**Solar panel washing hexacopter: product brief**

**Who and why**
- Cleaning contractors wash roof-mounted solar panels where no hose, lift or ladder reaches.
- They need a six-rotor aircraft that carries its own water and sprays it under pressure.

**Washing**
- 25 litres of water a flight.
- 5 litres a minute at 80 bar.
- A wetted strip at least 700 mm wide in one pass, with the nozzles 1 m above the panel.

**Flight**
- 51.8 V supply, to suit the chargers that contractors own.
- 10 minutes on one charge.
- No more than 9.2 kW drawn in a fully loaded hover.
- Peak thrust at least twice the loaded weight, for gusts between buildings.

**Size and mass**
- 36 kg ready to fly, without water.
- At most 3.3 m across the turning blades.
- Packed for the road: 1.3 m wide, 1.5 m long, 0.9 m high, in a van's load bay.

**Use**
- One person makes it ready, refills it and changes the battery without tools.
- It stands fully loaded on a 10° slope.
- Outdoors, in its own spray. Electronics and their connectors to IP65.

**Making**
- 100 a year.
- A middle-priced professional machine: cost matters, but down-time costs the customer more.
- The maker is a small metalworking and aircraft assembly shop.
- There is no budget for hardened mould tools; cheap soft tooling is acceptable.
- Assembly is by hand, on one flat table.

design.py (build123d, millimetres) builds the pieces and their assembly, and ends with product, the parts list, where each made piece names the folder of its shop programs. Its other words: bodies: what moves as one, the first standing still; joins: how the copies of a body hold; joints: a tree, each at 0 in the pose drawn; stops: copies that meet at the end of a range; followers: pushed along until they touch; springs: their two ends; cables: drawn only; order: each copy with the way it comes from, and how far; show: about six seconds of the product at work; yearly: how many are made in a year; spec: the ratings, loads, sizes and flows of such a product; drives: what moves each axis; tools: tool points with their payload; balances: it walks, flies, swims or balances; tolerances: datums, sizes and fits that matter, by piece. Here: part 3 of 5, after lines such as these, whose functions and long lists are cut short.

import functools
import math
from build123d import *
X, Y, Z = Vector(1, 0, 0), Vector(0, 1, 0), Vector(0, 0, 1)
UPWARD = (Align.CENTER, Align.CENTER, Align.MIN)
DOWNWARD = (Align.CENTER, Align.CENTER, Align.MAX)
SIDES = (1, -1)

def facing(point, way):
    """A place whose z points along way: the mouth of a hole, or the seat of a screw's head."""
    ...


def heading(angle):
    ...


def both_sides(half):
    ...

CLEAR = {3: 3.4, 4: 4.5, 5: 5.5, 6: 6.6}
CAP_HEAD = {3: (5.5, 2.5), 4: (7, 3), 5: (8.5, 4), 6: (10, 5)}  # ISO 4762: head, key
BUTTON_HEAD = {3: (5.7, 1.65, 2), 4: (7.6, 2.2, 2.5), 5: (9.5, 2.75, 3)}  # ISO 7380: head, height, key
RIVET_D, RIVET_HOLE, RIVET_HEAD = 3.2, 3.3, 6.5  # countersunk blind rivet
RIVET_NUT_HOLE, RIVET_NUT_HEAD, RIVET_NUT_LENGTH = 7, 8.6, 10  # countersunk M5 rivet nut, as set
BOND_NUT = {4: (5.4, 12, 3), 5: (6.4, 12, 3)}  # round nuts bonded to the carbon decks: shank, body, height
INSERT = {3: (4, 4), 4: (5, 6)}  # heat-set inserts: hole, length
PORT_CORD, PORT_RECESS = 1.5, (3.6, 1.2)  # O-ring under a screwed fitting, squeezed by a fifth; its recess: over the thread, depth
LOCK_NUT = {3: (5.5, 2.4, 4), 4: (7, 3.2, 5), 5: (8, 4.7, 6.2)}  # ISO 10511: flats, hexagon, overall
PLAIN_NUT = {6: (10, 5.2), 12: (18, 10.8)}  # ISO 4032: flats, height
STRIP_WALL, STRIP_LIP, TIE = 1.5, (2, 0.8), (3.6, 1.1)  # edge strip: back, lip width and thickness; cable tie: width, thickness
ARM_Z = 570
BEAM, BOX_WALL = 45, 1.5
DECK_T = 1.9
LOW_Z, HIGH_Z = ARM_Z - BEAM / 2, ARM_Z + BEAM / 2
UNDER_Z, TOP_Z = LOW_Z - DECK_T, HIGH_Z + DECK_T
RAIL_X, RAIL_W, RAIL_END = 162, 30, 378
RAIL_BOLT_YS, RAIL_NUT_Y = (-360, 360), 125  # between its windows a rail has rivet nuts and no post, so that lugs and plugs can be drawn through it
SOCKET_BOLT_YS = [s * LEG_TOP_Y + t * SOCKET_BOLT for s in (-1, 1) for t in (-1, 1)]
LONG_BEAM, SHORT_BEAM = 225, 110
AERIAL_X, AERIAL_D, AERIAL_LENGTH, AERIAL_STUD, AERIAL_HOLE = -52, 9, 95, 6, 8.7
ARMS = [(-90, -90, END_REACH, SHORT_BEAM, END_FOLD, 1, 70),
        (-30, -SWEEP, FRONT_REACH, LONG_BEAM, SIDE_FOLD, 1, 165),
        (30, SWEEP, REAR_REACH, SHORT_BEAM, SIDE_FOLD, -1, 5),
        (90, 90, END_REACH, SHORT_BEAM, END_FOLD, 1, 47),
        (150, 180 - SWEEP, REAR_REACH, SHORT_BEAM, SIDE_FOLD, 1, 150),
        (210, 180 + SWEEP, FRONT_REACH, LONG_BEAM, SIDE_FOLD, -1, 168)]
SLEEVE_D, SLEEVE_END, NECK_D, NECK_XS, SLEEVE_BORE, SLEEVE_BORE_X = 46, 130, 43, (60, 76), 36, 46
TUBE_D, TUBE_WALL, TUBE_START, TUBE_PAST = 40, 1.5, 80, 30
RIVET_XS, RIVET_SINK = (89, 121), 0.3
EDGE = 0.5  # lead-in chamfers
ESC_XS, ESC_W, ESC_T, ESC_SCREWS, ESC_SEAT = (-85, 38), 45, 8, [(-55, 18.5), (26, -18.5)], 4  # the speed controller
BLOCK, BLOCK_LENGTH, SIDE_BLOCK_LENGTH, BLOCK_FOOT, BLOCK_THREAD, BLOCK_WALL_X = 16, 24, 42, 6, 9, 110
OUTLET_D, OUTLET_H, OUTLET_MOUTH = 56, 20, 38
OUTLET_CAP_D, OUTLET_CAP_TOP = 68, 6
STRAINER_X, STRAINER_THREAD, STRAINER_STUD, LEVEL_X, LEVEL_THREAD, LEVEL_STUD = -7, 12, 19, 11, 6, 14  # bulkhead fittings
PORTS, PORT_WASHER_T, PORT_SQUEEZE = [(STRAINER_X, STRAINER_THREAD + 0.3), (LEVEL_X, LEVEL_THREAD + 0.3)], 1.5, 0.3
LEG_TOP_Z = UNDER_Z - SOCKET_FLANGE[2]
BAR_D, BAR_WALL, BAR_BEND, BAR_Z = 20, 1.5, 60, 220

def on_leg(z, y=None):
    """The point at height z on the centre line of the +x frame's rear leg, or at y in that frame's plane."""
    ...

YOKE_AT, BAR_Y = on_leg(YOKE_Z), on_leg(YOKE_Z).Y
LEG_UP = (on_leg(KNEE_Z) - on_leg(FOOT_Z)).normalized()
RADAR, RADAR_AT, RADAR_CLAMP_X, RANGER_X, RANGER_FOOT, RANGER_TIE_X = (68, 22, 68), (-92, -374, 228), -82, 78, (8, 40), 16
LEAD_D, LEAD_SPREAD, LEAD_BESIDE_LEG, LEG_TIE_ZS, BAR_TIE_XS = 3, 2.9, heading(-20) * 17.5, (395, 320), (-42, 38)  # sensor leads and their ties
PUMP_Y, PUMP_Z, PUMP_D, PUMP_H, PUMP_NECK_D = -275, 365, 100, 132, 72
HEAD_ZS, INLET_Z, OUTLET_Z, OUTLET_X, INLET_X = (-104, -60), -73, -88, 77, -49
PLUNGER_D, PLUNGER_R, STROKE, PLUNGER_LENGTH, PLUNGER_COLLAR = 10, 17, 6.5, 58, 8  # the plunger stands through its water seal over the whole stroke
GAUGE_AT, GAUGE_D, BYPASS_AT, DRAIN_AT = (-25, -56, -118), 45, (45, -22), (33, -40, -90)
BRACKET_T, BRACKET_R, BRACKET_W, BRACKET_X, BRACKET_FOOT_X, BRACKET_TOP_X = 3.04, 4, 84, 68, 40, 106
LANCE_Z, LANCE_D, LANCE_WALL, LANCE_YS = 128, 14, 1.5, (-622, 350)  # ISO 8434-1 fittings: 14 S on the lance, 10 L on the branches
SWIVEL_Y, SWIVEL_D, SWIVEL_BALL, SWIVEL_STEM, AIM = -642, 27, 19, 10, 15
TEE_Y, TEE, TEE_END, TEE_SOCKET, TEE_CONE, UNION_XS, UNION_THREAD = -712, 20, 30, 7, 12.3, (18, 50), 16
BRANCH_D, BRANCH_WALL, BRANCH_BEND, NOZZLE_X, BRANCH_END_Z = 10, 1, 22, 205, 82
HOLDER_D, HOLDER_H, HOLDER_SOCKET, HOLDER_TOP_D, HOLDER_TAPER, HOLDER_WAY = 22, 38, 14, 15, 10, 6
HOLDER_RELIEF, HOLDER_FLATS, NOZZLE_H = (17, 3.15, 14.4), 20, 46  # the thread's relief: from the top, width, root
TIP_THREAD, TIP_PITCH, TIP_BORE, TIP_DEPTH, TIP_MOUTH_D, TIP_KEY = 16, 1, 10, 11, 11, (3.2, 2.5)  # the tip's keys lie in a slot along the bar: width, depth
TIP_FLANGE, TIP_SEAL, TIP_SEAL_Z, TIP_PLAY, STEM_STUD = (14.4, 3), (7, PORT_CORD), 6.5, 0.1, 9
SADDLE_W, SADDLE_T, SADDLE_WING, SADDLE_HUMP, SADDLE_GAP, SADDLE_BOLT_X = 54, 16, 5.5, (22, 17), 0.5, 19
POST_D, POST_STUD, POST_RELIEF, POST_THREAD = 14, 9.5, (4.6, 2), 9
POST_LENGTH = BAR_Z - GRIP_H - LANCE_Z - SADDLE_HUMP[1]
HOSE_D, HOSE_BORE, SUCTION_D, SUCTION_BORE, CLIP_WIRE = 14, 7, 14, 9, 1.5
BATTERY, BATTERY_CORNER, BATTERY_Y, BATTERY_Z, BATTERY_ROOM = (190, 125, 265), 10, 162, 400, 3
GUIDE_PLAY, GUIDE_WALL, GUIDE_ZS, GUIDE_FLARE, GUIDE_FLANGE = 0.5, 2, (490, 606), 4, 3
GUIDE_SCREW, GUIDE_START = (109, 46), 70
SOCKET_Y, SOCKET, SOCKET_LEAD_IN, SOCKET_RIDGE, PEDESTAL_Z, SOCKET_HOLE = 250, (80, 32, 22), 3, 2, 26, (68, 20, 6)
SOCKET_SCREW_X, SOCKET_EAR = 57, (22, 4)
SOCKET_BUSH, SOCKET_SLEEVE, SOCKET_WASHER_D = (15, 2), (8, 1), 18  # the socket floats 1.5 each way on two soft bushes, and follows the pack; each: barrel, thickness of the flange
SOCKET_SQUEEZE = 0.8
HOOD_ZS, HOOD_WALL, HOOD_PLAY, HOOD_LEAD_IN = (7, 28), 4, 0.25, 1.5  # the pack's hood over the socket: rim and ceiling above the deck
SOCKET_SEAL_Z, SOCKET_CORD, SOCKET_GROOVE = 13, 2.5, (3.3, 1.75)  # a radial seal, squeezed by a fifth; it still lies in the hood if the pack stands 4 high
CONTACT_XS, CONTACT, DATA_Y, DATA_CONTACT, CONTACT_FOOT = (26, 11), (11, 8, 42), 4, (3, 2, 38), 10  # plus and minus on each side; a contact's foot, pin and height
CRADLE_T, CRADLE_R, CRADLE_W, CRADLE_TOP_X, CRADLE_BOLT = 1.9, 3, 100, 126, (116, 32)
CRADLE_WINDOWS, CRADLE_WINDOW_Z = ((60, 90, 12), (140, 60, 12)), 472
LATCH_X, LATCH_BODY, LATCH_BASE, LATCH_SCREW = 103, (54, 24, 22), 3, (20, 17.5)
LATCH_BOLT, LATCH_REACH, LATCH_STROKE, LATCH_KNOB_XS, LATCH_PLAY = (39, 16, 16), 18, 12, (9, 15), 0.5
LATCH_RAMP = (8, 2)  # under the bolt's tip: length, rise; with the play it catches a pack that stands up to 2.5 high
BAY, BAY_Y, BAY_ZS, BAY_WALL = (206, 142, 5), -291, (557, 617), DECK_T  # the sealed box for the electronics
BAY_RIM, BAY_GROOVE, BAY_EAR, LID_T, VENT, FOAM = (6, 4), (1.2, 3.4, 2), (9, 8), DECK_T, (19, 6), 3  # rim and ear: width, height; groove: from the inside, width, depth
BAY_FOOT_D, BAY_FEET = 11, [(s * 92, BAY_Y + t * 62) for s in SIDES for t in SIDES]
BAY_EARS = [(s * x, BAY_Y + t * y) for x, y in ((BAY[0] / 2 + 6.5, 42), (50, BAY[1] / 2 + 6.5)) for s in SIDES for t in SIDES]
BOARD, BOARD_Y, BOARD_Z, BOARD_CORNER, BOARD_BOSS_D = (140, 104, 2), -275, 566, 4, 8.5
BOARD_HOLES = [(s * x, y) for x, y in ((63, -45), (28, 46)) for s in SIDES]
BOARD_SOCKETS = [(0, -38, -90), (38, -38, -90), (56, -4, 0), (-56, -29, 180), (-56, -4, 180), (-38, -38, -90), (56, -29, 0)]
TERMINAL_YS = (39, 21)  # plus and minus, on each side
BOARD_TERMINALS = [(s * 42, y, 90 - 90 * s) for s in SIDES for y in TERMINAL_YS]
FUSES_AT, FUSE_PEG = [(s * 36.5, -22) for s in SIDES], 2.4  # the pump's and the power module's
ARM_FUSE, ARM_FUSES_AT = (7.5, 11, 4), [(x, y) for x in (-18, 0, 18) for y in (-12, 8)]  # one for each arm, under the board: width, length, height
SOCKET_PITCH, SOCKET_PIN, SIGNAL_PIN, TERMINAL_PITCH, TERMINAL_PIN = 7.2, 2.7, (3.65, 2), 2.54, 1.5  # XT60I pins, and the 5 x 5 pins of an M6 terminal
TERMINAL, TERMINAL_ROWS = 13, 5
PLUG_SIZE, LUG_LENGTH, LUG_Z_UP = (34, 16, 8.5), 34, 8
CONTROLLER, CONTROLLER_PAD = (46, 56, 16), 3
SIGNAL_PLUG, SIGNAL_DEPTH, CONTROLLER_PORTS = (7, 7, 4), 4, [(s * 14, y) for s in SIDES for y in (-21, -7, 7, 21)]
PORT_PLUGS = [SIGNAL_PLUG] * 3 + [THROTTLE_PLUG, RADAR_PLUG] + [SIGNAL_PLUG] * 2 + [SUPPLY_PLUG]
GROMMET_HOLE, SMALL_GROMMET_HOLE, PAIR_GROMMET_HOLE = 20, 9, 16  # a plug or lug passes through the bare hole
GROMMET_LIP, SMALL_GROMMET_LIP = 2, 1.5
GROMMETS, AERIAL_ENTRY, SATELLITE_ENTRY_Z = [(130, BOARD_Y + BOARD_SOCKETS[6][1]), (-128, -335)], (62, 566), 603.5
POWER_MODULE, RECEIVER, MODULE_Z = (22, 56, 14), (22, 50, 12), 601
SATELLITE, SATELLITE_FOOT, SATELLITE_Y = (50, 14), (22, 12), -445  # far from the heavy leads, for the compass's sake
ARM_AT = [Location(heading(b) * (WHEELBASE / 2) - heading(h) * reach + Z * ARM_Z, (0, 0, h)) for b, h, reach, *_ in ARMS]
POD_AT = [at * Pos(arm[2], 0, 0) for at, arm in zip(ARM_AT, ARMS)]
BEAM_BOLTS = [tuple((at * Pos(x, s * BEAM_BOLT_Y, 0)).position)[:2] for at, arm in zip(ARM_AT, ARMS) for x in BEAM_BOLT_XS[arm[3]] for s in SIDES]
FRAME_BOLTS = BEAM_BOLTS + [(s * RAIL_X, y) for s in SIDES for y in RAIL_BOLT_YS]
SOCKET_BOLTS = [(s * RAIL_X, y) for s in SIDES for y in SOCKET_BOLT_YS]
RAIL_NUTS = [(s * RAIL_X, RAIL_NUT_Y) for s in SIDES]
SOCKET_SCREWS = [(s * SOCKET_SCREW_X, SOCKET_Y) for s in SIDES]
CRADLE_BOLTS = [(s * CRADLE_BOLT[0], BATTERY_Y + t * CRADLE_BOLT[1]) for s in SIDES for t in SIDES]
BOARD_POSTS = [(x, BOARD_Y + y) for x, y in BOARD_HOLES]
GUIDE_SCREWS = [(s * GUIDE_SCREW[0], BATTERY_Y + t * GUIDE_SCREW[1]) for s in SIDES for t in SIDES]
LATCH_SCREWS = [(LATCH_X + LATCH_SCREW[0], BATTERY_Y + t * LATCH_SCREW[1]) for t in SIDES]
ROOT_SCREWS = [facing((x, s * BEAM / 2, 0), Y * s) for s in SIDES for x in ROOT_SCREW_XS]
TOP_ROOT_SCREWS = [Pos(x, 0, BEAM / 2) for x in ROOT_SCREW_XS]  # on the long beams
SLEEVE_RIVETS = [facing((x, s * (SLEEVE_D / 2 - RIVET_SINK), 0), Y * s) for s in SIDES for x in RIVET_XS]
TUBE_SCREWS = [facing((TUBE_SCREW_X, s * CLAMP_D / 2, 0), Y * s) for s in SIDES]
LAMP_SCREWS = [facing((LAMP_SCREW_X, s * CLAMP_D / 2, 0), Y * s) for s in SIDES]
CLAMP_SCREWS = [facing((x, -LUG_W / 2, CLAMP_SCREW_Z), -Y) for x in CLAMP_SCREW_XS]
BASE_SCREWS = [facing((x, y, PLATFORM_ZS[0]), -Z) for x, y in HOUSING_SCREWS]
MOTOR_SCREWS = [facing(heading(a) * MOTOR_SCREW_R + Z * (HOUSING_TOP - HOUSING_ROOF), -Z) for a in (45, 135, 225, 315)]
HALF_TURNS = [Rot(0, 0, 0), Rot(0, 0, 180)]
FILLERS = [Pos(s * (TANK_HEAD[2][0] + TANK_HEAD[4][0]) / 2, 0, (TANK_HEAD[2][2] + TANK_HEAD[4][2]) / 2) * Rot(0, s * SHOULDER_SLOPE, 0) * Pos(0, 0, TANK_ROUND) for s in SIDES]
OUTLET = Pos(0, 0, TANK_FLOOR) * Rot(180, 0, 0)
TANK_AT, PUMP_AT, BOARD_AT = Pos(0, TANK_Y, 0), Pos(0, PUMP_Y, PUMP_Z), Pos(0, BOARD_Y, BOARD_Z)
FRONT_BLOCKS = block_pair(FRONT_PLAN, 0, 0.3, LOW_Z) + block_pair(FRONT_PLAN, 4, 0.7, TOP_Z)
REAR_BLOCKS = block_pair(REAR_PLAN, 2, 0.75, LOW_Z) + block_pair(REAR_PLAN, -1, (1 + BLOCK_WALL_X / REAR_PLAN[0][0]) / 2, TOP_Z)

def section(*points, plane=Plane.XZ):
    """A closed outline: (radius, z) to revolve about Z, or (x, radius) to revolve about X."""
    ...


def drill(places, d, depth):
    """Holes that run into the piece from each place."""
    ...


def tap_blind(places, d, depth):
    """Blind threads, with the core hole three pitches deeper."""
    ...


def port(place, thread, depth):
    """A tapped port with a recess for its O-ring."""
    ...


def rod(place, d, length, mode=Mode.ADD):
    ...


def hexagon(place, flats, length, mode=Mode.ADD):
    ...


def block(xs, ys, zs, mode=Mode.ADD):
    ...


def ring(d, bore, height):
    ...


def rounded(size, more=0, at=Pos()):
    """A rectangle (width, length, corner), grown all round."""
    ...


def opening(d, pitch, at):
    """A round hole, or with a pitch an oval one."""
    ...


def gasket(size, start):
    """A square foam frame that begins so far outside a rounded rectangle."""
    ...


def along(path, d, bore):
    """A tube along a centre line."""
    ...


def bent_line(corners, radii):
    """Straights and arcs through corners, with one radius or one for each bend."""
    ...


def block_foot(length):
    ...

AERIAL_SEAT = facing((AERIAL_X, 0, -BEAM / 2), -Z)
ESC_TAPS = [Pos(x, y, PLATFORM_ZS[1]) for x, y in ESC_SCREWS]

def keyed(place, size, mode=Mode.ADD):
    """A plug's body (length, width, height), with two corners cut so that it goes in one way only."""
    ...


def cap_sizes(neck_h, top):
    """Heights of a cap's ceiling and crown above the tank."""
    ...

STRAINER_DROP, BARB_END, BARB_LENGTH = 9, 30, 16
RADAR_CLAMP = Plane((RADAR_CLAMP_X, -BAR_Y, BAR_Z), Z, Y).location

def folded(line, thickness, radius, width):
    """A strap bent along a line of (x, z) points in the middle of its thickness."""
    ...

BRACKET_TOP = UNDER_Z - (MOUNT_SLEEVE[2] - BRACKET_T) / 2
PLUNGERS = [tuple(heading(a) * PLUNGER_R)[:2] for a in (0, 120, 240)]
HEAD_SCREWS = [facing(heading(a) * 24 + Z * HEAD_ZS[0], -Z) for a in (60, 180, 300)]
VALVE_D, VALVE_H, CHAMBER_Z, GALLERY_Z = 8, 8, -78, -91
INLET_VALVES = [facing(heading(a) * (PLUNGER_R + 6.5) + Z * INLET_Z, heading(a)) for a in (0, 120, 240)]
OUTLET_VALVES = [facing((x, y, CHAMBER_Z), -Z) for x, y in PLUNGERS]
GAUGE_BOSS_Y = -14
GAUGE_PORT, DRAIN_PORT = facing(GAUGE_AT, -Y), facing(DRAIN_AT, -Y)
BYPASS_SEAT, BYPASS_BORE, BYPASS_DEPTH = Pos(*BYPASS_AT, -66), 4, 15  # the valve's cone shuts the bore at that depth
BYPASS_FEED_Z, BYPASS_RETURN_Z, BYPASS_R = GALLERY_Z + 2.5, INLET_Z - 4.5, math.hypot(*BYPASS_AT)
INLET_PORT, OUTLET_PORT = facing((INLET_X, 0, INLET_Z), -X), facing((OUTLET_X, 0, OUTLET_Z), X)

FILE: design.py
def make_pump_head():
    """Forged brass: a suction ring round three chambers, and a pressure gallery under them. Over 80 bar the bypass leads from the gallery back to the ring."""
    gauge_x, gauge_y, gauge_z = GAUGE_AT
    inward = -Vector(*BYPASS_AT).normalized()
    feed, back = [facing((*BYPASS_AT, z), inward) for z in (BYPASS_FEED_Z, BYPASS_RETURN_Z)]
    with BuildPart() as head:
        revolve(section((0, HEAD_ZS[1]), (38, HEAD_ZS[1]), (38, -80), (35, -83), (35, HEAD_ZS[0] + 6), (29, HEAD_ZS[0]), (0, HEAD_ZS[0])), Axis.Z)
        rod(facing((-20, 0, INLET_Z), -X), 22, -INLET_X - 20)
        rod(facing((20, 0, OUTLET_Z), X), 22, OUTLET_X - 20)
        rod(OUTLET_PORT, 14, 10)
        rod(Pos(*BYPASS_AT, -96), 23, 30)
        rod(facing((-32, -31, OUTLET_Z + 2), X), 13, 68)
        hexagon(Pos(62, 0, -108), 12, 12)
        for way in (feed, back):
            rod(way, 12, BYPASS_R - 30)
        rod(DRAIN_PORT * Pos(0, 0, -24), 15, 24)
        rod(Pos(gauge_x, GAUGE_BOSS_Y, gauge_z - 10), 19, HEAD_ZS[0] - gauge_z + 16)
        rod(facing((gauge_x, GAUGE_BOSS_Y, gauge_z), -Y), 18, GAUGE_BOSS_Y - gauge_y)
        drill([Pos(x, y, HEAD_ZS[1]) for x, y in PLUNGERS], 13, HEAD_ZS[1] - CHAMBER_Z)
        drill([Pos(x, y, HEAD_ZS[1]) for x, y in PLUNGERS], 16, 3)
        revolve(section((31.5, INLET_Z - 5), (35, INLET_Z - 5), (35, INLET_Z + 5), (31.5, INLET_Z + 5)), Axis.Z, mode=Mode.SUBTRACT)
        rod(Pos(0, 0, GALLERY_Z), 60, CHAMBER_Z - VALVE_H - GALLERY_Z, Mode.SUBTRACT)
        for at in HEAD_SCREWS:
            rod(at * Pos(0, 0, -24), 9, 24)
        drill(HEAD_SCREWS, CLEAR[5], HEAD_ZS[1] - HEAD_ZS[0])
        for at in INLET_VALVES + OUTLET_VALVES:
            rod(at * Pos(0, 0, -2), VALVE_D, VALVE_H + 3, Mode.SUBTRACT)
        port(INLET_PORT, 16, 9)
        drill([INLET_PORT], 8, 16)
        drill([OUTLET_PORT * Pos(0, 0, 10)], 5, OUTLET_X - 15)
        drill([Pos(gauge_x, GAUGE_BOSS_Y, GALLERY_Z)], 4, GALLERY_Z - gauge_z + 2)
        drill([GAUGE_PORT], 3, GAUGE_BOSS_Y - gauge_y)
        port(GAUGE_PORT, 10, STEM_STUD + 1)
        port(BYPASS_SEAT, 14, 10)
        drill([BYPASS_SEAT], 11, BYPASS_DEPTH)
        drill([BYPASS_SEAT], BYPASS_BORE, BYPASS_SEAT.position.Z - GALLERY_Z)
        rod(feed, BYPASS_BORE, BYPASS_R - 27, Mode.SUBTRACT)
        rod(back, BYPASS_BORE + 1, BYPASS_R - 33, Mode.SUBTRACT)
        port(DRAIN_PORT, 8, 8)
        drill([DRAIN_PORT], 3, 25)
    return head.part


def make_check_valve():
    return ring(VALVE_D, 4.5, VALVE_H)


def make_water_seal():
    return ring(16, PLUNGER_D, 3)


def make_drain_plug():
    with BuildPart() as plug:
        revolve(section((0, -7), (4, -7), (4, 0), (9, 0), (9, 6), (7, 8), (0, 8)), Axis.Z)
        with BuildSketch():
            with PolarLocations(10, 10):
                Circle(2)
        extrude(amount=8, mode=Mode.SUBTRACT)
    return plug.part


def make_bypass_valve():
    """Drawn shut; its spring and the stem's travel lie inside the cartridge."""
    r = BYPASS_BORE / 2
    with BuildPart() as valve:
        revolve(section((0, 0), (7, 0), (7, -9), (r + 1, -9), (r + 1, 1 - BYPASS_DEPTH), (0, -r - BYPASS_DEPTH)), Axis.Z)
        hexagon(Pos(0, 0, 0), 19, 8)
        revolve(section((0, 8), (9, 8), (9, 24), (6, 26), (6, 30), (0, 30)), Axis.Z)
    return valve.part


def make_gauge():
    with BuildPart() as gauge:
        hexagon(Pos(), 17, 6)
        revolve(section((0, -STEM_STUD), (5, -STEM_STUD), (5, 0), (7, 0), (7, 12), (GAUGE_D / 2 - 2, 12), (GAUGE_D / 2, 14), (GAUGE_D / 2, 34), (GAUGE_D / 2 - 3, 34), (GAUGE_D / 2 - 3, 31), (0, 31)), Axis.Z)
        with BuildSketch(Plane.XY.offset(31)):
            Circle(2.5)
            Rectangle(30, 1.6, rotation=40)
            with PolarLocations(GAUGE_D / 2 - 6, 11, 0, 300):
                Rectangle(3, 0.8)
        extrude(amount=0.8)
    return gauge.part


COUPLING_LENGTH, HOSE_NUT_LENGTH, HOSE_GRIP = 60, 50, 25


def make_suction_coupling():
    with BuildPart() as coupling:
        revolve(section((HOSE_BORE / 2, -8), (8, -8), (8, 0), (13, 0), (15.5, 3), (15.5, 36), (13, 37), (13, 41), (15, 42), (15, 54), (11, COUPLING_LENGTH), (SUCTION_BORE / 2, COUPLING_LENGTH),
                        (SUCTION_BORE / 2, COUPLING_LENGTH + BARB_LENGTH), (HOSE_BORE / 2, COUPLING_LENGTH + BARB_LENGTH)), Axis.Z)
    return coupling.part

def make_hose_nut():
    """M14 x 1.5 swivel nut with its crimped sleeve; the sealing cone inside it is left out."""
    with BuildPart() as nut:
        revolve(section((7, 0), (13, 0), (14, 1), (14, 24), (12, 27), (11, HOSE_NUT_LENGTH), (HOSE_D / 2, HOSE_NUT_LENGTH), (HOSE_D / 2, HOSE_NUT_LENGTH - HOSE_GRIP),
                        (3, HOSE_NUT_LENGTH - HOSE_GRIP), (3, 10), (7, 10)), Axis.Z)
    return nut.part


ELBOW_Y, ELBOW_END = LANCE_YS[1] + 12, 42
STRAINER_AT = TANK_AT * OUTLET * Pos(STRAINER_X, 0, cap_sizes(OUTLET_H, OUTLET_CAP_TOP)[1] + PORT_WASHER_T - PORT_SQUEEZE)
PRESSURE_HOSE = [(OUTLET_X + HOSE_NUT_LENGTH - HOSE_GRIP, PUMP_Y, PUMP_Z + OUTLET_Z), (152, PUMP_Y, PUMP_Z + OUTLET_Z), (205, -362, 294), (325, -310, 222), (372, -100, 52),
                 (280, 150, 100), (112, ELBOW_Y, LANCE_Z), (ELBOW_END - HOSE_GRIP, ELBOW_Y, LANCE_Z)]
HOSE_BENDS, SUCTION_BENDS = [42, 60, 130, 160, 300, 90], [60, 90, 32]
SUCTION_START, SUCTION_END = (STRAINER_AT * Pos(BARB_LENGTH - BARB_END, 0, STRAINER_DROP)).position, Vector(INLET_X - COUPLING_LENGTH, PUMP_Y, PUMP_Z + INLET_Z)
SUCTION_HOSE = [SUCTION_START, SUCTION_START - X * 85, (-160, -170, 215), SUCTION_END - X * 52, SUCTION_END]


def hose(points, radius, d, bore):
    corners = [Vector(p) for p in points]
    return along(bent_line(corners, radius), d, bore)


def make_pressure_hose():
    return hose(PRESSURE_HOSE, HOSE_BENDS, HOSE_D, HOSE_BORE)


def make_suction_hose():
    return hose(SUCTION_HOSE, SUCTION_BENDS, SUCTION_D, SUCTION_BORE)


def make_hose_clip():
    """A spring wire clip, drawn a little into the hose; its crossing ends are one ring with two tails."""
    r = (SUCTION_D + CLIP_WIRE) / 2 - 0.2
    with BuildPart() as clip:
        Torus(r, CLIP_WIRE / 2)
        for angle in (70, 110):
            rod(facing(heading(angle) * r, heading(angle)), CLIP_WIRE - 0.1, 5)
    return clip.part


# ================================================================ lance and spray bar
def make_lance():
    with BuildPart() as lance:
        with BuildSketch(Plane.XZ.offset(-LANCE_YS[0])):
            Circle(LANCE_D / 2)
            Circle(LANCE_D / 2 - LANCE_WALL, mode=Mode.SUBTRACT)
        extrude(amount=LANCE_YS[1] - LANCE_YS[0], dir=Y)
    return lance.part


def make_lance_elbow():
    """Compression elbow with a crimp sleeve for the hose."""
    to_lance, to_hose = facing((0, 0, 0), -Y), facing((0, 0, 0), X)
    with BuildPart() as elbow:
        Box(26, 20, 26)
        hexagon(to_lance, 22, 32)
        rod(to_hose, 19, ELBOW_END)
        drill([to_lance * Pos(0, 0, 32)], LANCE_D, 32 - ELBOW_Y + LANCE_YS[1])
        drill([to_hose * Pos(0, 0, ELBOW_END)], HOSE_D, HOSE_GRIP)
        drill([to_lance * Pos(0, 0, 32)], HOSE_BORE, 35)
        drill([to_hose * Pos(0, 0, ELBOW_END)], HOSE_BORE - 1, ELBOW_END)
    return elbow.part


def make_swivel_socket():
    """z points forward; the mouth stops the stem at the end of its swing."""
    seat, lean = LANCE_YS[0] - SWIVEL_Y, math.radians(AIM)
    mouth = SWIVEL_STEM / 2 / math.cos(lean)
    with BuildPart() as socket:
        Sphere(SWIVEL_D / 2)
        hexagon(Pos(0, 0, -seat - 14), 19, seat + 6)
        Sphere(SWIVEL_BALL / 2, mode=Mode.SUBTRACT)
        revolve(section((0, 0), (mouth, 0), (mouth + SWIVEL_D * math.tan(lean), SWIVEL_D), (0, SWIVEL_D)), Axis.Z, mode=Mode.SUBTRACT)
        drill([facing((0, 0, -seat - 14), -Z)], LANCE_D, 14)
        drill([Pos(0, 0, 0)], 9, seat)
    return socket.part


STEM_LENGTH = SWIVEL_Y - TEE_Y - TEE / 2 - 4


def make_swivel_ball():
    with BuildPart() as ball:
        Sphere(SWIVEL_BALL / 2 - 0.02)
        rod(Pos(0, 0, 0), SWIVEL_STEM, STEM_LENGTH + STEM_STUD)
        hexagon(Pos(0, 0, 24), 14, STEM_LENGTH - 24)
        rod(Pos(0, 0, STEM_LENGTH - 3), 18, 3)
        rod(Pos(0, 0, -SWIVEL_BALL), 6, STEM_LENGTH + 2 * SWIVEL_BALL, Mode.SUBTRACT)
    return ball.part


TEE_PORT, CONE_LENGTH = facing((0, TEE / 2 + 4, 0), Y), (TEE_CONE - BRANCH_D) / 2 / math.tan(math.radians(12))


def make_tee():
    """Each end has a socket for the tube and a 24 degree cone for its cutting ring; the swivel's stem goes in on an O-ring, with thread locker."""
    ends = [facing((s * TEE_END, 0, 0), X * s) for s in SIDES]
    with BuildPart() as tee:
        hexagon(facing((-14, 0, 0), X), TEE, 28)
        rod(facing((-TEE_END, 0, 0), X), UNION_THREAD, 2 * TEE_END)
        rod(facing((0, 0, 0), Y), 18, TEE / 2 + 4)
        drill(ends, HOSE_BORE, TEE_END)
        drill(ends, BRANCH_D, TEE_SOCKET)
        with Locations(*ends):
            Cone(BRANCH_D / 2, TEE_CONE / 2, CONE_LENGTH, align=DOWNWARD, mode=Mode.SUBTRACT)
        port(TEE_PORT, SWIVEL_STEM, STEM_STUD + 1)
        drill([TEE_PORT], 6, TEE / 2 + 4)
    return tee.part


def make_union_nut():
    """With its cutting ring in one piece."""
    with BuildPart() as nut:
        hexagon(Pos(0, 0, UNION_XS[0]), 20, 20)
        revolve(section((0, UNION_XS[0] + 20), (9.5, UNION_XS[0] + 20), (9.5, UNION_XS[1] - 3), (7, UNION_XS[1]), (0, UNION_XS[1])), Axis.Z)
        rod(Pos(0, 0, UNION_XS[0]), UNION_THREAD, TEE_END + 1 - UNION_XS[0], Mode.SUBTRACT)
        revolve(section((0, TEE_END - CONE_LENGTH), (BRANCH_D / 2, TEE_END - CONE_LENGTH), (TEE_CONE / 2, TEE_END), (TEE_CONE / 2, TEE_END + 1), (0, TEE_END + 1)), Axis.Z)
        rod(Pos(0, 0, UNION_XS[0]), BRANCH_D, UNION_XS[1], Mode.SUBTRACT)
    return nut.part


BRANCH_PATH = [Vector(TEE_END - TEE_SOCKET, 0, 0), Vector(NOZZLE_X, 0, 0), Vector(NOZZLE_X, 0, BRANCH_END_Z - LANCE_Z)]


def make_branch():
    return along(bent_line(BRANCH_PATH, BRANCH_BEND), BRANCH_D, BRANCH_D - 2 * BRANCH_WALL)


THREAD_TOP = -HOLDER_RELIEF[0] - HOLDER_RELIEF[1]
HOLDER_BODY = [(HOLDER_TOP_D / 2, 0), (HOLDER_D / 2, -HOLDER_TAPER), (HOLDER_D / 2, -HOLDER_RELIEF[0])]
HOLDER_STUD = [(TIP_THREAD / 2, THREAD_TOP), (TIP_THREAD / 2, EDGE - HOLDER_H), (TIP_THREAD / 2 - EDGE, -HOLDER_H)]
HOLDER_MOUTH = [(TIP_MOUTH_D / 2, -HOLDER_H), (TIP_MOUTH_D / 2, TIP_KEY[1] - HOLDER_H), (TIP_BORE / 2, TIP_KEY[1] + 1.5 - HOLDER_H), (TIP_BORE / 2, TIP_DEPTH - HOLDER_H)]
BRAZE_GAP = 0.1


def make_nozzle_holder():
    """It is soldered on with its flats, and so its key slot, along the bar."""
    with BuildPart() as holder:
        revolve(section((0, 0), *HOLDER_BODY, (HOLDER_RELIEF[2] / 2, -HOLDER_RELIEF[0]), (HOLDER_RELIEF[2] / 2, THREAD_TOP), *HOLDER_STUD, *HOLDER_MOUTH, (0, TIP_DEPTH - HOLDER_H)), Axis.Z)
        block((-HOLDER_D, HOLDER_D), (-HOLDER_FLATS / 2, HOLDER_FLATS / 2), (-HOLDER_H, 0), Mode.INTERSECT)
        block((-HOLDER_D, HOLDER_D), (-TIP_KEY[0] / 2, TIP_KEY[0] / 2), (-HOLDER_H, TIP_KEY[1] - HOLDER_H), Mode.SUBTRACT)
        drill([Pos(0, 0, 0)], BRANCH_D + BRAZE_GAP, HOLDER_SOCKET)
        drill([Pos(0, 0, 0)], HOLDER_WAY, HOLDER_H)
    return holder.part


def make_nozzle_tip():
    """Two keys hold its fan, which spreads along the vee, in line with the bar."""
    (flange, thickness), r, end = TIP_FLANGE, (TIP_BORE - TIP_PLAY) / 2, HOLDER_H - NOZZLE_H
    root, low, high, key = TIP_BORE / 2 - PORT_RECESS[1], TIP_SEAL_Z - 1, TIP_SEAL_Z + 1, (TIP_KEY[0] - TIP_PLAY) / 2
    with BuildPart() as tip:
        revolve(section((2.5, TIP_DEPTH - 1), (r - EDGE, TIP_DEPTH - 1), (r, TIP_DEPTH - 1 - EDGE), (r, high), (root, high), (root, low), (r, low), (r, 0), (flange / 2, 0),
                        (flange / 2, -thickness), (r, -thickness), (r, end), (0.35, end), (0.35, end + 2.5), (2.5, end + 4.5)), Axis.Z)
        for s in SIDES:
            block((s * (r - EDGE), s * (flange / 2 - 0.3)), (-key, key), (0, TIP_KEY[1] - EDGE))
        extrude(section((-0.8, end), (0.8, end), (0, end + 2), plane=Plane.YZ), r, both=True, mode=Mode.SUBTRACT)
    return tip.part


def make_nozzle_cap():
    """A knurled cap nut, which a hand tightens."""
    r, seat, end, eye = HOLDER_D / 2, -HOLDER_H - TIP_FLANGE[1], 1 - NOZZLE_H, TIP_BORE / 2 + 0.2
    with BuildPart() as cap:
        revolve(section((TIP_THREAD / 2, THREAD_TOP), (r - 1, THREAD_TOP), (r, THREAD_TOP - 1), (r, end + 2), (r - 2, end), (eye, end), (eye, seat), (TIP_THREAD / 2, seat)), Axis.Z)
    return cap.part


SADDLE_HOLES = [Pos(s * SADDLE_BOLT_X, 0, SADDLE_GAP + SADDLE_WING) for s in SIDES]
SADDLE_TAP = Pos(0, 0, SADDLE_HUMP[1])


def make_lance_saddle():
    """Half of a pipe clamp; the gap between two lets the bolts squeeze the lance."""
    with BuildPart() as saddle:
        with BuildSketch(Plane.XZ) as outline:
            with Locations((0, SADDLE_GAP)):
                Rectangle(SADDLE_W, SADDLE_WING, align=(Align.CENTER, Align.MIN))
                Rectangle(SADDLE_HUMP[0], SADDLE_HUMP[1] - SADDLE_GAP, align=(Align.CENTER, Align.MIN))
            fillet([v for v in outline.vertices() if abs(abs(v.X) - SADDLE_HUMP[0] / 2) < 1e-3 and v.Y > SADDLE_WING], 3.5)
            Circle(LANCE_D / 2, mode=Mode.SUBTRACT)
        extrude(amount=SADDLE_T / 2, both=True)
        drill(SADDLE_HOLES, CLEAR[4], SADDLE_WING)
        drill([SADDLE_TAP], 6, SADDLE_HUMP[1])
    return saddle.part


def make_hanger_post():
    neck, relief = POST_RELIEF
    with BuildPart() as post:
        revolve(section((0, -POST_STUD), (2.3, -POST_STUD), (3, 0.7 - POST_STUD), (3, -relief), (neck / 2, -relief), (neck / 2, 0), (POST_D / 2 - EDGE, 0), (POST_D / 2, EDGE), (POST_D / 2, POST_LENGTH - EDGE),
                        (POST_D / 2 - EDGE, POST_LENGTH), (0, POST_LENGTH)), Axis.Z)
        tap_blind([Pos(0, 0, POST_LENGTH)], 5, POST_THREAD)
    return post.part


# ================================================================ battery and electronics
CRADLE_X = BATTERY[0] / 2 + BATTERY_ROOM + CRADLE_T / 2
CRADLE_LINE = both_sides([(CRADLE_TOP_X, UNDER_Z - CRADLE_T / 2), (CRADLE_X, UNDER_Z - CRADLE_T / 2), (CRADLE_X, BATTERY_Z - CRADLE_T / 2)])


def make_battery_cradle():
    with BuildPart() as cradle:
        add(folded(CRADLE_LINE, CRADLE_T, CRADLE_R, CRADLE_W))
        with BuildSketch(Plane.YZ):
            with Locations((0, CRADLE_WINDOW_Z)):
                RectangleRounded(*CRADLE_WINDOWS[0])
        extrude(amount=CRADLE_TOP_X, both=True, mode=Mode.SUBTRACT)
        with BuildSketch(Plane.XY.offset(BATTERY_Z)):
            RectangleRounded(*CRADLE_WINDOWS[1])
        extrude(amount=-CRADLE_T, mode=Mode.SUBTRACT)
        drill([Pos(x, y - BATTERY_Y, UNDER_Z) for x, y in CRADLE_BOLTS], CLEAR[5], CRADLE_T)
    return cradle.part


PACK_PLAN, LATCH_Z = (*BATTERY[:2], BATTERY_CORNER), TOP_Z + LATCH_BASE
SOCKET_PLAN = (*SOCKET[:2], 7)
CONTACTS, DATA_CONTACTS = [(s * x, 0) for s in SIDES for x in CONTACT_XS], [(0, s * DATA_Y) for s in SIDES]


def make_battery_guide():
    """A channel through both decks, with a flared mouth, round one end of the pack: between two the pack slides down under its own weight, and they take all of its side load."""
    low, high = GUIDE_ZS
    throat = TOP_Z + GUIDE_FLANGE
    with BuildPart() as guide:
        with BuildSketch(Plane.XY.offset(TOP_Z)):
            add(rounded(PACK_PLAN, BATTERY_ROOM + 2.5))
            with Locations(*[(0, t * GUIDE_SCREW[1]) for t in SIDES]):
                SlotCenterToCenter(2 * GUIDE_SCREW[0], 12)
        extrude(amount=GUIDE_FLANGE)
        for more, mode in ((GUIDE_PLAY + GUIDE_WALL, Mode.ADD), (GUIDE_PLAY, Mode.SUBTRACT)):
            extrude(rounded(PACK_PLAN, more, Pos(0, 0, low)), throat - low, mode=mode)
            loft([rounded(PACK_PLAN, more, Pos(0, 0, throat)), rounded(PACK_PLAN, more + GUIDE_FLARE, Pos(0, 0, high))], mode=mode)
        split(bisect_by=Plane.YZ.offset(GUIDE_START))
        block((0, LATCH_X), (-LATCH_BOLT[1] / 2 - 2, LATCH_BOLT[1] / 2 + 2), (LATCH_Z - 1, high), Mode.SUBTRACT)
        drill([Pos(GUIDE_SCREW[0], t * GUIDE_SCREW[1], throat) for t in SIDES], CLEAR[4], GUIDE_FLANGE)
    return guide.part


def make_battery():
    """A plug-in pack: a hood under its head goes over the socket, and breathes through the pack's membrane vent. Its live contacts are sunk in the hood's ceiling,
    out of a finger's reach; the latch shoots into a slot in its side."""
    (width, _, height), (rim, ceiling) = BATTERY, HOOD_ZS
    top, hood = BATTERY_Z + height, Pos(0, SOCKET_Y - BATTERY_Y, TOP_Z + rim)
    with BuildPart() as pack:
        extrude(rounded(PACK_PLAN, at=Pos(0, 0, BATTERY_Z)), height)
        chamfer(pack.faces().sort_by(Axis.Z)[0].edges(), 4)
        block((-SOCKET[0] / 2 - HOOD_WALL, SOCKET[0] / 2 + HOOD_WALL), (0, hood.position.Y + SOCKET[1] / 2 + HOOD_WALL), (TOP_Z + rim, top))
        extrude(rounded(SOCKET_PLAN, HOOD_PLAY, hood), ceiling - rim, mode=Mode.SUBTRACT)
        extrude(rounded(SOCKET_PLAN, HOOD_PLAY + HOOD_LEAD_IN, hood), HOOD_LEAD_IN, taper=45, mode=Mode.SUBTRACT)
        for places, (_, pin, reach) in ((CONTACTS, CONTACT), (DATA_CONTACTS, DATA_CONTACT)):
            mouths = [hood * facing((x, y, ceiling - rim), -Z) for x, y in places]
            drill(mouths, pin, reach - PEDESTAL_Z)
            drill(mouths, pin + 1, 3)
        block((width / 2 - LATCH_STROKE, width), (-LATCH_BOLT[1] / 2 - 2, LATCH_BOLT[1] / 2 + 2), (LATCH_Z - LATCH_PLAY, LATCH_Z + LATCH_BOLT[2] + 3), Mode.SUBTRACT)
        with BuildSketch(Plane.XZ):
            with Locations((0, top + 10)):
                RectangleRounded(130, 50, 16)
                RectangleRounded(110, 30, 8, mode=Mode.SUBTRACT)
        extrude(amount=10, both=True)
    return pack.part


SOCKET_EARS = [Pos(s * SOCKET_SCREW_X, 0, 0) for s in SIDES]
SOCKET_GRIP = SOCKET_EAR[1] + SOCKET_BUSH[1] + SOCKET_SLEEVE[1]


def make_battery_socket():
    """A plinth with a ridged top, off which water runs. Each pin stands on its own pedestal, and is dead while the pack is out; the leads are potted in from below."""
    (length, width, height), (groove, depth) = SOCKET, SOCKET_GROOVE
    eaves, groove_at = width / 2 - SOCKET_LEAD_IN, Pos(0, 0, SOCKET_SEAL_Z - groove / 2)
    with BuildPart() as socket:
        extrude(rounded(SOCKET_PLAN), height)
        chamfer(socket.faces().sort_by(Axis.Z)[-1].edges(), SOCKET_LEAD_IN)
        extrude(section((-eaves, height), (eaves, height), (0, height + SOCKET_RIDGE), plane=Plane.YZ), length / 2 - SOCKET_PLAN[2], both=True)
        extrude(rounded(SOCKET_PLAN, 1, groove_at), groove, mode=Mode.SUBTRACT)
        extrude(rounded(SOCKET_PLAN, -depth, groove_at), groove)
        with BuildSketch():
            SlotCenterToCenter(2 * SOCKET_SCREW_X, SOCKET_EAR[0])
        extrude(amount=SOCKET_EAR[1])
        for places, (foot, pin, _) in ((CONTACTS, CONTACT), (DATA_CONTACTS, DATA_CONTACT)):
            with Locations(*[(x, y, height) for x, y in places]):
                Cone(pin / 2 + 2, pin / 2 + 1, PEDESTAL_Z - height, align=UPWARD)
            feet = [facing((x, y, 0), -Z) for x, y in places]
            drill(feet, foot, CONTACT_FOOT)
            drill(feet, pin, PEDESTAL_Z)
        drill([at * Pos(0, 0, SOCKET_EAR[1]) for at in SOCKET_EARS], SOCKET_BUSH[0], SOCKET_EAR[1])
    return socket.part


def make_socket_gasket():
    """A round cord in the plinth's groove."""
    path = rounded(SOCKET_PLAN, SOCKET_CORD / 2 - SOCKET_GROOVE[1]).wire()
    with BuildPart() as seal:
        with BuildSketch(Plane(path @ 0, z_dir=path % 0)):
            Circle(SOCKET_CORD / 2)
        sweep(path=path)
    return seal.part


def top_hat(bore, d, length, flange):
    """A bush with a flange at its top."""
    with BuildPart() as bush:
        revolve(section((bore / 2, 0), (d / 2, 0), (d / 2, length), (SOCKET_WASHER_D / 2, length), (SOCKET_WASHER_D / 2, length + flange), (bore / 2, length + flange)), Axis.Z)
    return bush.part


def make_socket_bush():
    """The sleeve's flange squeezes it, so that the socket does not rattle."""
    return top_hat(SOCKET_SLEEVE[0], SOCKET_BUSH[0], SOCKET_EAR[1], SOCKET_BUSH[1] + SOCKET_SQUEEZE)


def make_socket_sleeve():
    """The screw clamps it to the deck, and leaves the socket free."""
    return top_hat(4.3, SOCKET_SLEEVE[0], SOCKET_GRIP - SOCKET_SLEEVE[1], SOCKET_SLEEVE[1])


def make_socket_contact(size):
    foot, pin, height = size
    with BuildPart() as contact:
        revolve(section((0, 0), (foot / 2 + 0.03, 0), (foot / 2 + 0.03, CONTACT_FOOT), (pin / 2, CONTACT_FOOT), (pin / 2, height - pin / 4), (pin / 3, height), (0, height)), Axis.Z)
    return contact.part


# the latch: origin on the deck under its mouth; x points away from the pack
BOLT_TAIL, LATCH_END = LATCH_BOLT[0] - LATCH_REACH, LATCH_BODY[0] - 3
BOLT_Z = LATCH_BASE + LATCH_BOLT[2] / 2


def make_latch_body():
    """The slot in its roof stops the bolt at both ends of its stroke."""
    (length, width, height), half = LATCH_BODY, LATCH_BOLT[1] / 2 + 0.1
    with BuildPart() as body:
        block((0, length), (-width / 2, width / 2), (0, height))
        chamfer(body.faces().sort_by(Axis.Z)[-1].edges().filter_by(Axis.X), 1.5)
        with BuildSketch():
            with Locations((LATCH_SCREW[0], 0)):
                SlotCenterToCenter(2 * LATCH_SCREW[1], 12, rotation=90)
        extrude(amount=LATCH_BASE)
        block((0, LATCH_END), (-half, half), (LATCH_BASE - 0.05, LATCH_BASE + LATCH_BOLT[2] + 0.05), Mode.SUBTRACT)
        block((LATCH_KNOB_XS[0], LATCH_KNOB_XS[1] + LATCH_STROKE), (-4.2, 4.2), (BOLT_Z, height), Mode.SUBTRACT)
        drill([Pos(LATCH_SCREW[0], t * LATCH_SCREW[1], LATCH_BASE) for t in SIDES], CLEAR[4], LATCH_BASE)
    return body.part


def make_battery_latch():
    """The pack pushes the bolt aside by its slope, and the spring drives it home over the ramp under its tip; a finger draws it back."""
    (_, width, height), (ramp, rise) = LATCH_BOLT, LATCH_RAMP
    low, high, roof = LATCH_BASE, LATCH_BASE + height, LATCH_BODY[2] + 0.2
    with BuildPart() as bolt:
        extrude(section((-LATCH_REACH, low + rise), (ramp - LATCH_REACH, low), (BOLT_TAIL, low), (BOLT_TAIL, high), (LATCH_STROKE - LATCH_REACH, high), (-LATCH_REACH, low + rise + 1)),
                width / 2, both=True)
        block(LATCH_KNOB_XS, (-4, 4), (high, roof))
        block(LATCH_KNOB_XS, (-10, 10), (roof, roof + 14))
    return bolt.part


BAY_INSIDE = (BAY[0] - 2 * BAY_WALL, BAY[1] - 2 * BAY_WALL, BAY[2] - BAY_WALL)
BOARD_TOP = BOARD_Z + BOARD[2]
PLUG_Z, LUG_END_Z = BOARD_TOP + PLUG_SIZE[2] / 2, BOARD_TOP + LUG_Z_UP


def side_entry(side, y, z, up=Y):
    """A grommet's seat on a side wall of the box; its z points inward."""
    return Plane((side * BAY[0] / 2, y, z), up, -X * side).location


def front_entry(x, z):
    return facing((x, BAY_Y - BAY[1] / 2, z), Y)


SOCKET_ENTRIES = [front_entry(x, PLUG_Z) if angle == -90 else side_entry(x / abs(x), BOARD_Y + y, PLUG_Z) for x, y, angle in BOARD_SOCKETS]
PAIR_ENTRIES, PAIR_PITCH = [side_entry(s, BOARD_Y + sum(TERMINAL_YS) / 2, LUG_END_Z) for s in SIDES], TERMINAL_YS[0] - TERMINAL_YS[1]
SENSOR_ENTRY = side_entry(-1, GROMMETS[1][1], PLUG_Z, -Z)
# the two aerials, the satellite module and the battery's data lead
SMALL_ENTRIES = [*[front_entry(s * AERIAL_ENTRY[0], AERIAL_ENTRY[1]) for s in SIDES], front_entry(0, SATELLITE_ENTRY_Z), side_entry(1, GROMMETS[1][1], PLUG_Z)]
BOARD_INSERTS, LID_INSERTS = [Pos(x, y, BOARD_Z) for x, y in BOARD_POSTS], [Pos(x, y, BAY_ZS[1]) for x, y in BAY_EARS]
FOOT_INSERTS = [facing((x, y, LOW_Z), -Z) for x, y in BAY_FEET]


def bay_top(z):
    """The outline of the box's rim and lid."""
    with BuildSketch(Plane.XY.offset(z)) as outline:
        add(rounded(BAY_INSIDE, BAY_RIM[0], Pos(0, BAY_Y, 0)))
        with Locations(*BAY_EARS):
            Circle(BAY_EAR[0] / 2)
    return outline.sketch


def make_bay():
    """The box stands on the lower deck, and is cabled before the upper one goes on. Every lead enters by a grommet, so that the lid comes off free; the print is sealed with paint."""
    (floor, top), (start, width, depth) = BAY_ZS, BAY_GROOVE
    at = lambda z: Pos(0, BAY_Y, z)
    with BuildPart() as bay:
        extrude(rounded(BAY, at=at(floor)), top - floor)
        extrude(bay_top(top), -BAY_RIM[1])
        for x, y in BAY_EARS:
            inward = -X * x / abs(x) if abs(x) > BAY[0] / 2 else Y * math.copysign(1, BAY_Y - y)
            with BuildSketch(Plane((x, y, top), inward, Z)):
                SlotCenterPoint((BAY_EAR[0] / 2, 0), (0, 0), BAY_EAR[0])
            extrude(amount=-BAY_EAR[1])
        for x, y in BAY_FEET:
            rod(Pos(x, y, LOW_Z), BAY_FOOT_D, floor - LOW_Z)
        extrude(rounded(BAY_INSIDE, at=at(floor + BAY_WALL)), top - floor, mode=Mode.SUBTRACT)
        with BuildSketch(Plane.XY.offset(top)):
            add(rounded(BAY_INSIDE, start + width, at(0)))
            add(rounded(BAY_INSIDE, start, at(0)), mode=Mode.SUBTRACT)
        extrude(amount=-depth, mode=Mode.SUBTRACT)
        for x, y in BOARD_POSTS:
            rod(Pos(x, y, floor), BOARD_BOSS_D, BOARD_Z - floor)
        for seats, size in ((BOARD_INSERTS + LID_INSERTS, 3), (FOOT_INSERTS, 4)):
            drill(seats, INSERT[size][0], INSERT[size][1] + 2)
        for places, d, pitch in (([*SOCKET_ENTRIES, SENSOR_ENTRY], GROMMET_HOLE, 0), (SMALL_ENTRIES, SMALL_GROMMET_HOLE, 0), (PAIR_ENTRIES, PAIR_GROMMET_HOLE, PAIR_PITCH)):
            for place in places:
                extrude(opening(d, pitch, place), BAY_WALL, mode=Mode.SUBTRACT)
    return bay.part


def make_bay_lid():
    """A membrane over its hole lets the barometer breathe."""
    top = BAY_ZS[1]
    with BuildPart() as lid:
        extrude(bay_top(top), LID_T)
        drill([Pos(x, y, top + LID_T) for x, y in BAY_EARS], CLEAR[3], LID_T)
        drill([Pos(0, BAY_Y, top + LID_T)], VENT[1], LID_T)
    return lid.part


def make_bay_gasket():
    start, width, _ = BAY_GROOVE
    return gasket(BAY_INSIDE, start + (width - FOAM) / 2)


def make_vent_patch():
    with BuildPart() as patch:
        Cylinder(VENT[0] / 2, 0.4, align=UPWARD)
    return patch.part


def make_distribution_board():
    with BuildPart() as board:
        with BuildSketch():
            RectangleRounded(*BOARD[:2], BOARD_CORNER)
            with Locations(*BOARD_HOLES):
                Circle(3.2 / 2, mode=Mode.SUBTRACT)
            with Locations(*FUSES_AT):
                Circle(FUSE_PEG / 2, mode=Mode.SUBTRACT)
            with Locations(*[Vector(x, y) + heading(angle + 90) * s * SOCKET_PITCH / 2 for x, y, angle in BOARD_SOCKETS for s in SIDES]):
                Circle(SOCKET_PIN / 2, mode=Mode.SUBTRACT)
            with Locations(*[Vector(x, y) + heading(angle) * SIGNAL_PIN[0] for x, y, angle in BOARD_SOCKETS]):
                Circle(SIGNAL_PIN[1] / 2, mode=Mode.SUBTRACT)
            with Locations(*[(x, y) for x, y, _ in BOARD_TERMINALS]):
                with GridLocations(TERMINAL_PITCH, TERMINAL_PITCH, TERMINAL_ROWS, TERMINAL_ROWS):
                    Circle(TERMINAL_PIN / 2, mode=Mode.SUBTRACT)
        extrude(amount=BOARD[2])
    return board.part


def make_arm_fuse():
    """Soldered under the board; only a short in its arm blows it."""
    with BuildPart() as fuse:
        Box(*ARM_FUSE, align=DOWNWARD)
    return fuse.part


def make_power_plug():
    """An XT60 socket with signal pin, and the lead's keyed plug in it, in one piece."""
    length, width, height = PLUG_SIZE
    with BuildPart() as plug:
        with BuildSketch(Plane.YZ.offset(-4)) as outline:
            Rectangle(width, height, align=(Align.CENTER, Align.MIN))
            chamfer(outline.vertices().group_by(Axis.X)[-1], 2.5)
        extrude(amount=length)
        with Locations((length - 13, 0, height), (length - 10, 0, height), (length - 7, 0, height)):
            Box(1.2, width - 6, 1, mode=Mode.SUBTRACT)
        for s in SIDES:
            rod(Pos(0, s * SOCKET_PITCH / 2, -BOARD[2] - 1), SOCKET_PIN - 0.3, BOARD[2] + 1)
    return plug.part


def make_power_terminal():
    """An M6 board terminal, with the lead's ring lug and its screw in one piece."""
    half = TERMINAL / 2
    with BuildPart() as terminal:
        Box(TERMINAL, TERMINAL, 6, align=UPWARD)
        block((-half, 16), (-half, half), (6, 8))
        rod(facing((14, 0, LUG_Z_UP), X), 11, LUG_LENGTH - 14)
        hexagon(Pos(0, 0, 8), 10, 4)
    return terminal.part


def make_module(size, ports=()):
    """A cased board, with the sockets for its leads."""
    with BuildPart() as case:
        extrude(rounded((*size[:2], 4)), size[2])
        chamfer(case.faces().sort_by(Axis.Z)[-1].edges(), 1.5)
        for (x, y), plug in ports:
            keyed(Pos(x, y, size[2] - SIGNAL_DEPTH), plug, Mode.SUBTRACT)
    return case.part


def make_satellite_module():
    (d, height), (foot, lift) = SATELLITE, SATELLITE_FOOT
    with BuildPart() as puck:
        revolve(section((0, 0), (foot / 2 + 4, 0), (foot / 2 + 4, 2), (foot / 2, 3), (foot / 2, lift), (d / 2, lift), (d / 2, lift + height), (0, lift + height)), Axis.Z)
        fillet(puck.faces().sort_by(Axis.Z)[-1].edges(), 5)
    return puck.part


def make_damping_pad():
    with BuildPart() as pad:
        with BuildSketch():
            RectangleRounded(CONTROLLER[0] - 6, CONTROLLER[1] - 6, 3)
        extrude(amount=CONTROLLER_PAD)
    return pad.part


LEAD_PLACES = [heading(120 * j + 10) * LEAD_SPREAD for j in range(3)]


def make_grommet(places, d, hole=GROMMET_HOLE, pitch=0, wall=DECK_T, lip=GROMMET_LIP):
    """It grips and seals its leads; the slit by which they go in is left out."""
    with BuildPart() as grommet:
        for z, height, more in ((-2, 2, 2 * lip), (0, wall, 0), (wall, 2, 2 * lip)):
            extrude(opening(hole + more, pitch, Pos(0, 0, z)), height)
        drill([Pos(place + Z * (wall + 2)) for place in places], d, wall + 4)
    return grommet.part


def make_edge_strip(window, sheet):
    """A rubber channel round the edge of a window."""
    (width, length, corner), (reach, lip) = window, STRIP_LIP
    with BuildPart() as strip:
        for z, height, more in ((-lip, lip, reach), (0, sheet, 0), (sheet, lip, reach)):
            with BuildSketch(Plane.XY.offset(z)):
                RectangleRounded(width + 2 * more, length + 2 * more, corner + more)
                RectangleRounded(width - 2 * STRIP_WALL, length - 2 * STRIP_WALL, corner - STRIP_WALL, mode=Mode.SUBTRACT)
            extrude(amount=height)
    return strip.part


# ================================================================ fasteners
@functools.cache
def make_cap_screw(d, length):
    head, key = CAP_HEAD[d]
    with BuildPart() as screw:
        revolve(section((0, -length), (0.38 * d, -length), (d / 2, 0.12 * d - length), (d / 2, 0), (head / 2, 0), (head / 2, 0.9 * d), (0.45 * head, d), (0, d)), Axis.Z)
        hexagon(Pos(0, 0, 0.45 * d), key, d, Mode.SUBTRACT)
    return screw.part


@functools.cache
def make_button_screw(d, length):
    head, height, key = BUTTON_HEAD[d]
    with BuildPart() as screw:
        with BuildSketch(Plane.XZ):
            with BuildLine():
                Polyline((0.4 * d, height), (0, height), (0, -length), (0.38 * d, -length), (d / 2, 0.12 * d - length), (d / 2, 0), (head / 2, 0), (head / 2, 0.15 * height))
                RadiusArc((0.4 * d, height), (head / 2, 0.15 * height), 0.6 * head)
            make_face()
        revolve(axis=Axis.Z)
        hexagon(Pos(0, 0, 0.3 * height), key, height, Mode.SUBTRACT)
    return screw.part


def make_sleeve_rivet():
    """As set, with its bulb against the inside of the tube."""
    r, grip = RIVET_D / 2, (SLEEVE_D - TUBE_D) / 2 + TUBE_WALL - RIVET_SINK + 0.15
    with BuildPart() as rivet:
        revolve(section((0.9, 0), (RIVET_HEAD / 2, 0), (r, r - RIVET_HEAD / 2), (r, -grip), (2.3, -grip), (2.3, -grip - 1.2), (r, -grip - 2.5), (0, -grip - 2.5), (0, -2), (0.9, -2)), Axis.Z)
    return rivet.part

@functools.cache
def make_lock_nut(d):
    flats, body, height = LOCK_NUT[d]
    with BuildPart() as nut:
        hexagon(Pos(0, 0, 0), flats, body)
        rod(Pos(0, 0, body), 0.93 * flats, height - body)
        drill([Pos(0, 0, height)], d, height)
    return nut.part


def make_bonded_nut(d):
    shank, body, height = BOND_NUT[d]
    with BuildPart() as nut:
        revolve(section((d / 2, -0.9), (shank / 2, -0.9), (shank / 2, 0), (body / 2, 0), (body / 2, height), (d / 2, height)), Axis.Z)
    return nut.part


def make_rivet_nut():
    """As set, with its bulb against the inside of the rail."""
    r, head = RIVET_NUT_HOLE / 2, RIVET_NUT_HEAD / 2
    with BuildPart() as nut:
        revolve(section((2.5, 0), (head, 0), (r, r - head), (r, -BOX_WALL), (r + 0.5, -BOX_WALL), (r + 0.5, -BOX_WALL - 1.2), (r, -BOX_WALL - 2), (r, -RIVET_NUT_LENGTH),
                        (2.5, -RIVET_NUT_LENGTH)), Axis.Z)
    return nut.part


def make_insert(d):
    hole, length = INSERT[d]
    with BuildPart() as insert:
        revolve(section((d / 2, 0), (hole / 2, 0), (hole / 2, -length), (d / 2, -length)), Axis.Z)
    return insert.part


def make_aerial_nut():
    with BuildPart() as nut:
        revolve(section((3, -0.9), (AERIAL_HOLE / 2, -0.9), (AERIAL_HOLE / 2, 0), (5.5, 0), (5.5, 4), (3, 4)), Axis.Z)
    return nut.part


def make_plain_nut(d):
    flats, height = PLAIN_NUT[d]
    with BuildPart() as nut:
        hexagon(Pos(0, 0, 0), flats, height)
        drill([Pos(0, 0, height)], d, height)
    return nut.part


# ================================================================ where the copies stand
SIX = range(len(ARMS))
LONG_ARMS = [k for k in SIX if ARMS[k][3] == LONG_BEAM]
TURNS = [1 if k % 2 == 0 else -1 for k in SIX]
DOWN = Rot(180, 0, 0)
BLOCKS = FRONT_BLOCKS + REAR_BLOCKS
CAPS_AT = [TANK_AT * at for at in FILLERS]
HANGERS = [turn * Pos(0, BAR_Y, LANCE_Z) for turn in HALF_TURNS]
SWIVEL_AT, TEE_AT = facing((0, SWIVEL_Y, LANCE_Z), -Y), Pos(0, TEE_Y, LANCE_Z)
HOLDERS = [TEE_AT * Pos(s * NOZZLE_X, 0, BRANCH_END_Z - LANCE_Z + HOLDER_SOCKET) for s in SIDES]
PLUGS_AT = [Location((x, BOARD_Y + y, BOARD_TOP), (0, 0, a)) for x, y, a in BOARD_SOCKETS]
TERMINALS_AT = [Location((x, BOARD_Y + y, BOARD_TOP), (0, 0, a)) for x, y, a in BOARD_TERMINALS]
AERIALS_AT = [ARM_AT[k] * AERIAL_SEAT for k in LONG_ARMS]
RANGER_AT = Pos(RANGER_X, -BAR_Y, BAR_Z)
LEVEL_AT = STRAINER_AT * Pos(LEVEL_X - STRAINER_X, 0, 0)
PORT_NUTS = [at * Pos(0, 0, PORT_SQUEEZE - PORT_WASHER_T - OUTLET_CAP_TOP) * DOWN for at in (STRAINER_AT, LEVEL_AT)]
BAR_GRIPS = [at * Pos(0, 0, BAR_Z - LANCE_Z) * Rot(0, 0, 90) for at in HANGERS]
BAR_CLAMPS = [*[at * DOWN for at in BAR_GRIPS], RADAR_CLAMP]
RAILS_AT = [Pos(RAIL_X, 0, ARM_Z), Pos(-RAIL_X, 0, ARM_Z) * Rot(0, 180, 0)]
SPACERS = [*BEAM_BOLTS, *[(s * RAIL_X, y) for s in SIDES for y in (*RAIL_BOLT_YS, *SOCKET_BOLT_YS)]]
LOWER_BOLTS = FRAME_BOLTS + RAIL_NUTS
REAR_BOLTS, FRONT_BOLTS = [[p for p in SPACERS + RAIL_NUTS if s * p[1] > 0] for s in SIDES]
MOUNT_HALVES = [Pos(0, 0, BRACKET_TOP), facing((0, 0, BRACKET_TOP - BRACKET_T), -Z)]
LEG_AXIS = Vector(-LEG_UP.X, -LEG_UP.Y, LEG_UP.Z)
LEG_TO_LEADS = LEAD_BESIDE_LEG - LEG_AXIS * LEAD_BESIDE_LEG.dot(LEG_AXIS)
LEG_TIES = [Plane((HALF_TURNS[1] * Pos(on_leg(z))).position, LEG_TO_LEADS, LEG_AXIS).location for z in LEG_TIE_ZS]
CLIPS_AT = [facing(SUCTION_START - X * 7, -X), facing(SUCTION_END - X * 7, -X)]
LATCH_AT, SOCKET_AT = Pos(LATCH_X, BATTERY_Y, TOP_Z), Pos(0, SOCKET_Y, TOP_Z)
CONTROLLER_AT = Pos(0, BOARD_Y, BOARD_TOP + CONTROLLER_PAD)
SIGNALS_AT = [CONTROLLER_AT * Pos(x, y, CONTROLLER[2] - SIGNAL_DEPTH) for x, y in CONTROLLER_PORTS]
MODULES_AT = [Plane((s * BAY_INSIDE[0] / 2, BOARD_Y, MODULE_Z), Z, -X * s).location for s in SIDES]
IN_RECESS = Pos(0, 0, -PORT_RECESS[1] / 2)
BLOCK_FEET = [at * block_foot(SIDE_BLOCK_LENGTH if k in (2, 3) else BLOCK_LENGTH) for k, at in enumerate(BLOCKS)]
DECK_NUTS = [*GUIDE_SCREWS, *LATCH_SCREWS, *SOCKET_SCREWS]


def each(outer, inner):
    return [a * b for a in outer for b in inner]


def ports_for(plug):
    return [at for at, size in zip(SIGNALS_AT, PORT_PLUGS) if size == plug]


def far_side(places, grip):
    """The seats of the nuts on screws that pass through grip."""
    return [at * Pos(0, 0, -grip) * DOWN for at in places]


# Every fastener's seat; its z points the way that it comes from. Each screw that has no lock nut goes in with thread locker.
SEATS = {
    "Frame bolt": [*[facing((x, y, UNDER_Z), -Z) for x, y in LOWER_BOLTS], *[Pos(x, y, TOP_Z) for x, y in REAR_BOLTS + FRONT_BOLTS]],
    "Rail nut": [facing((x, y, ARM_Z + s * BEAM / 2), Z * s) for x, y in RAIL_NUTS for s in SIDES],
    "Socket bolt": [facing((x, y, LEG_TOP_Z), -Z) for x, y in SOCKET_BOLTS],
    "Root screw": each(ARM_AT, ROOT_SCREWS) + each([ARM_AT[k] for k in LONG_ARMS], TOP_ROOT_SCREWS),
    "Sleeve rivet": each(ARM_AT, SLEEVE_RIVETS),
    "Tube screw": each(POD_AT, TUBE_SCREWS),
    "Lamp screw": each(POD_AT, LAMP_SCREWS),
    "Clamp screw": each(POD_AT, CLAMP_SCREWS),
    "Base screw": each(POD_AT, BASE_SCREWS),
    "Motor screw": each(POD_AT, MOTOR_SCREWS),
    "Controller screw": each(POD_AT, [at * Pos(0, 0, ESC_SEAT) for at in ESC_TAPS]),
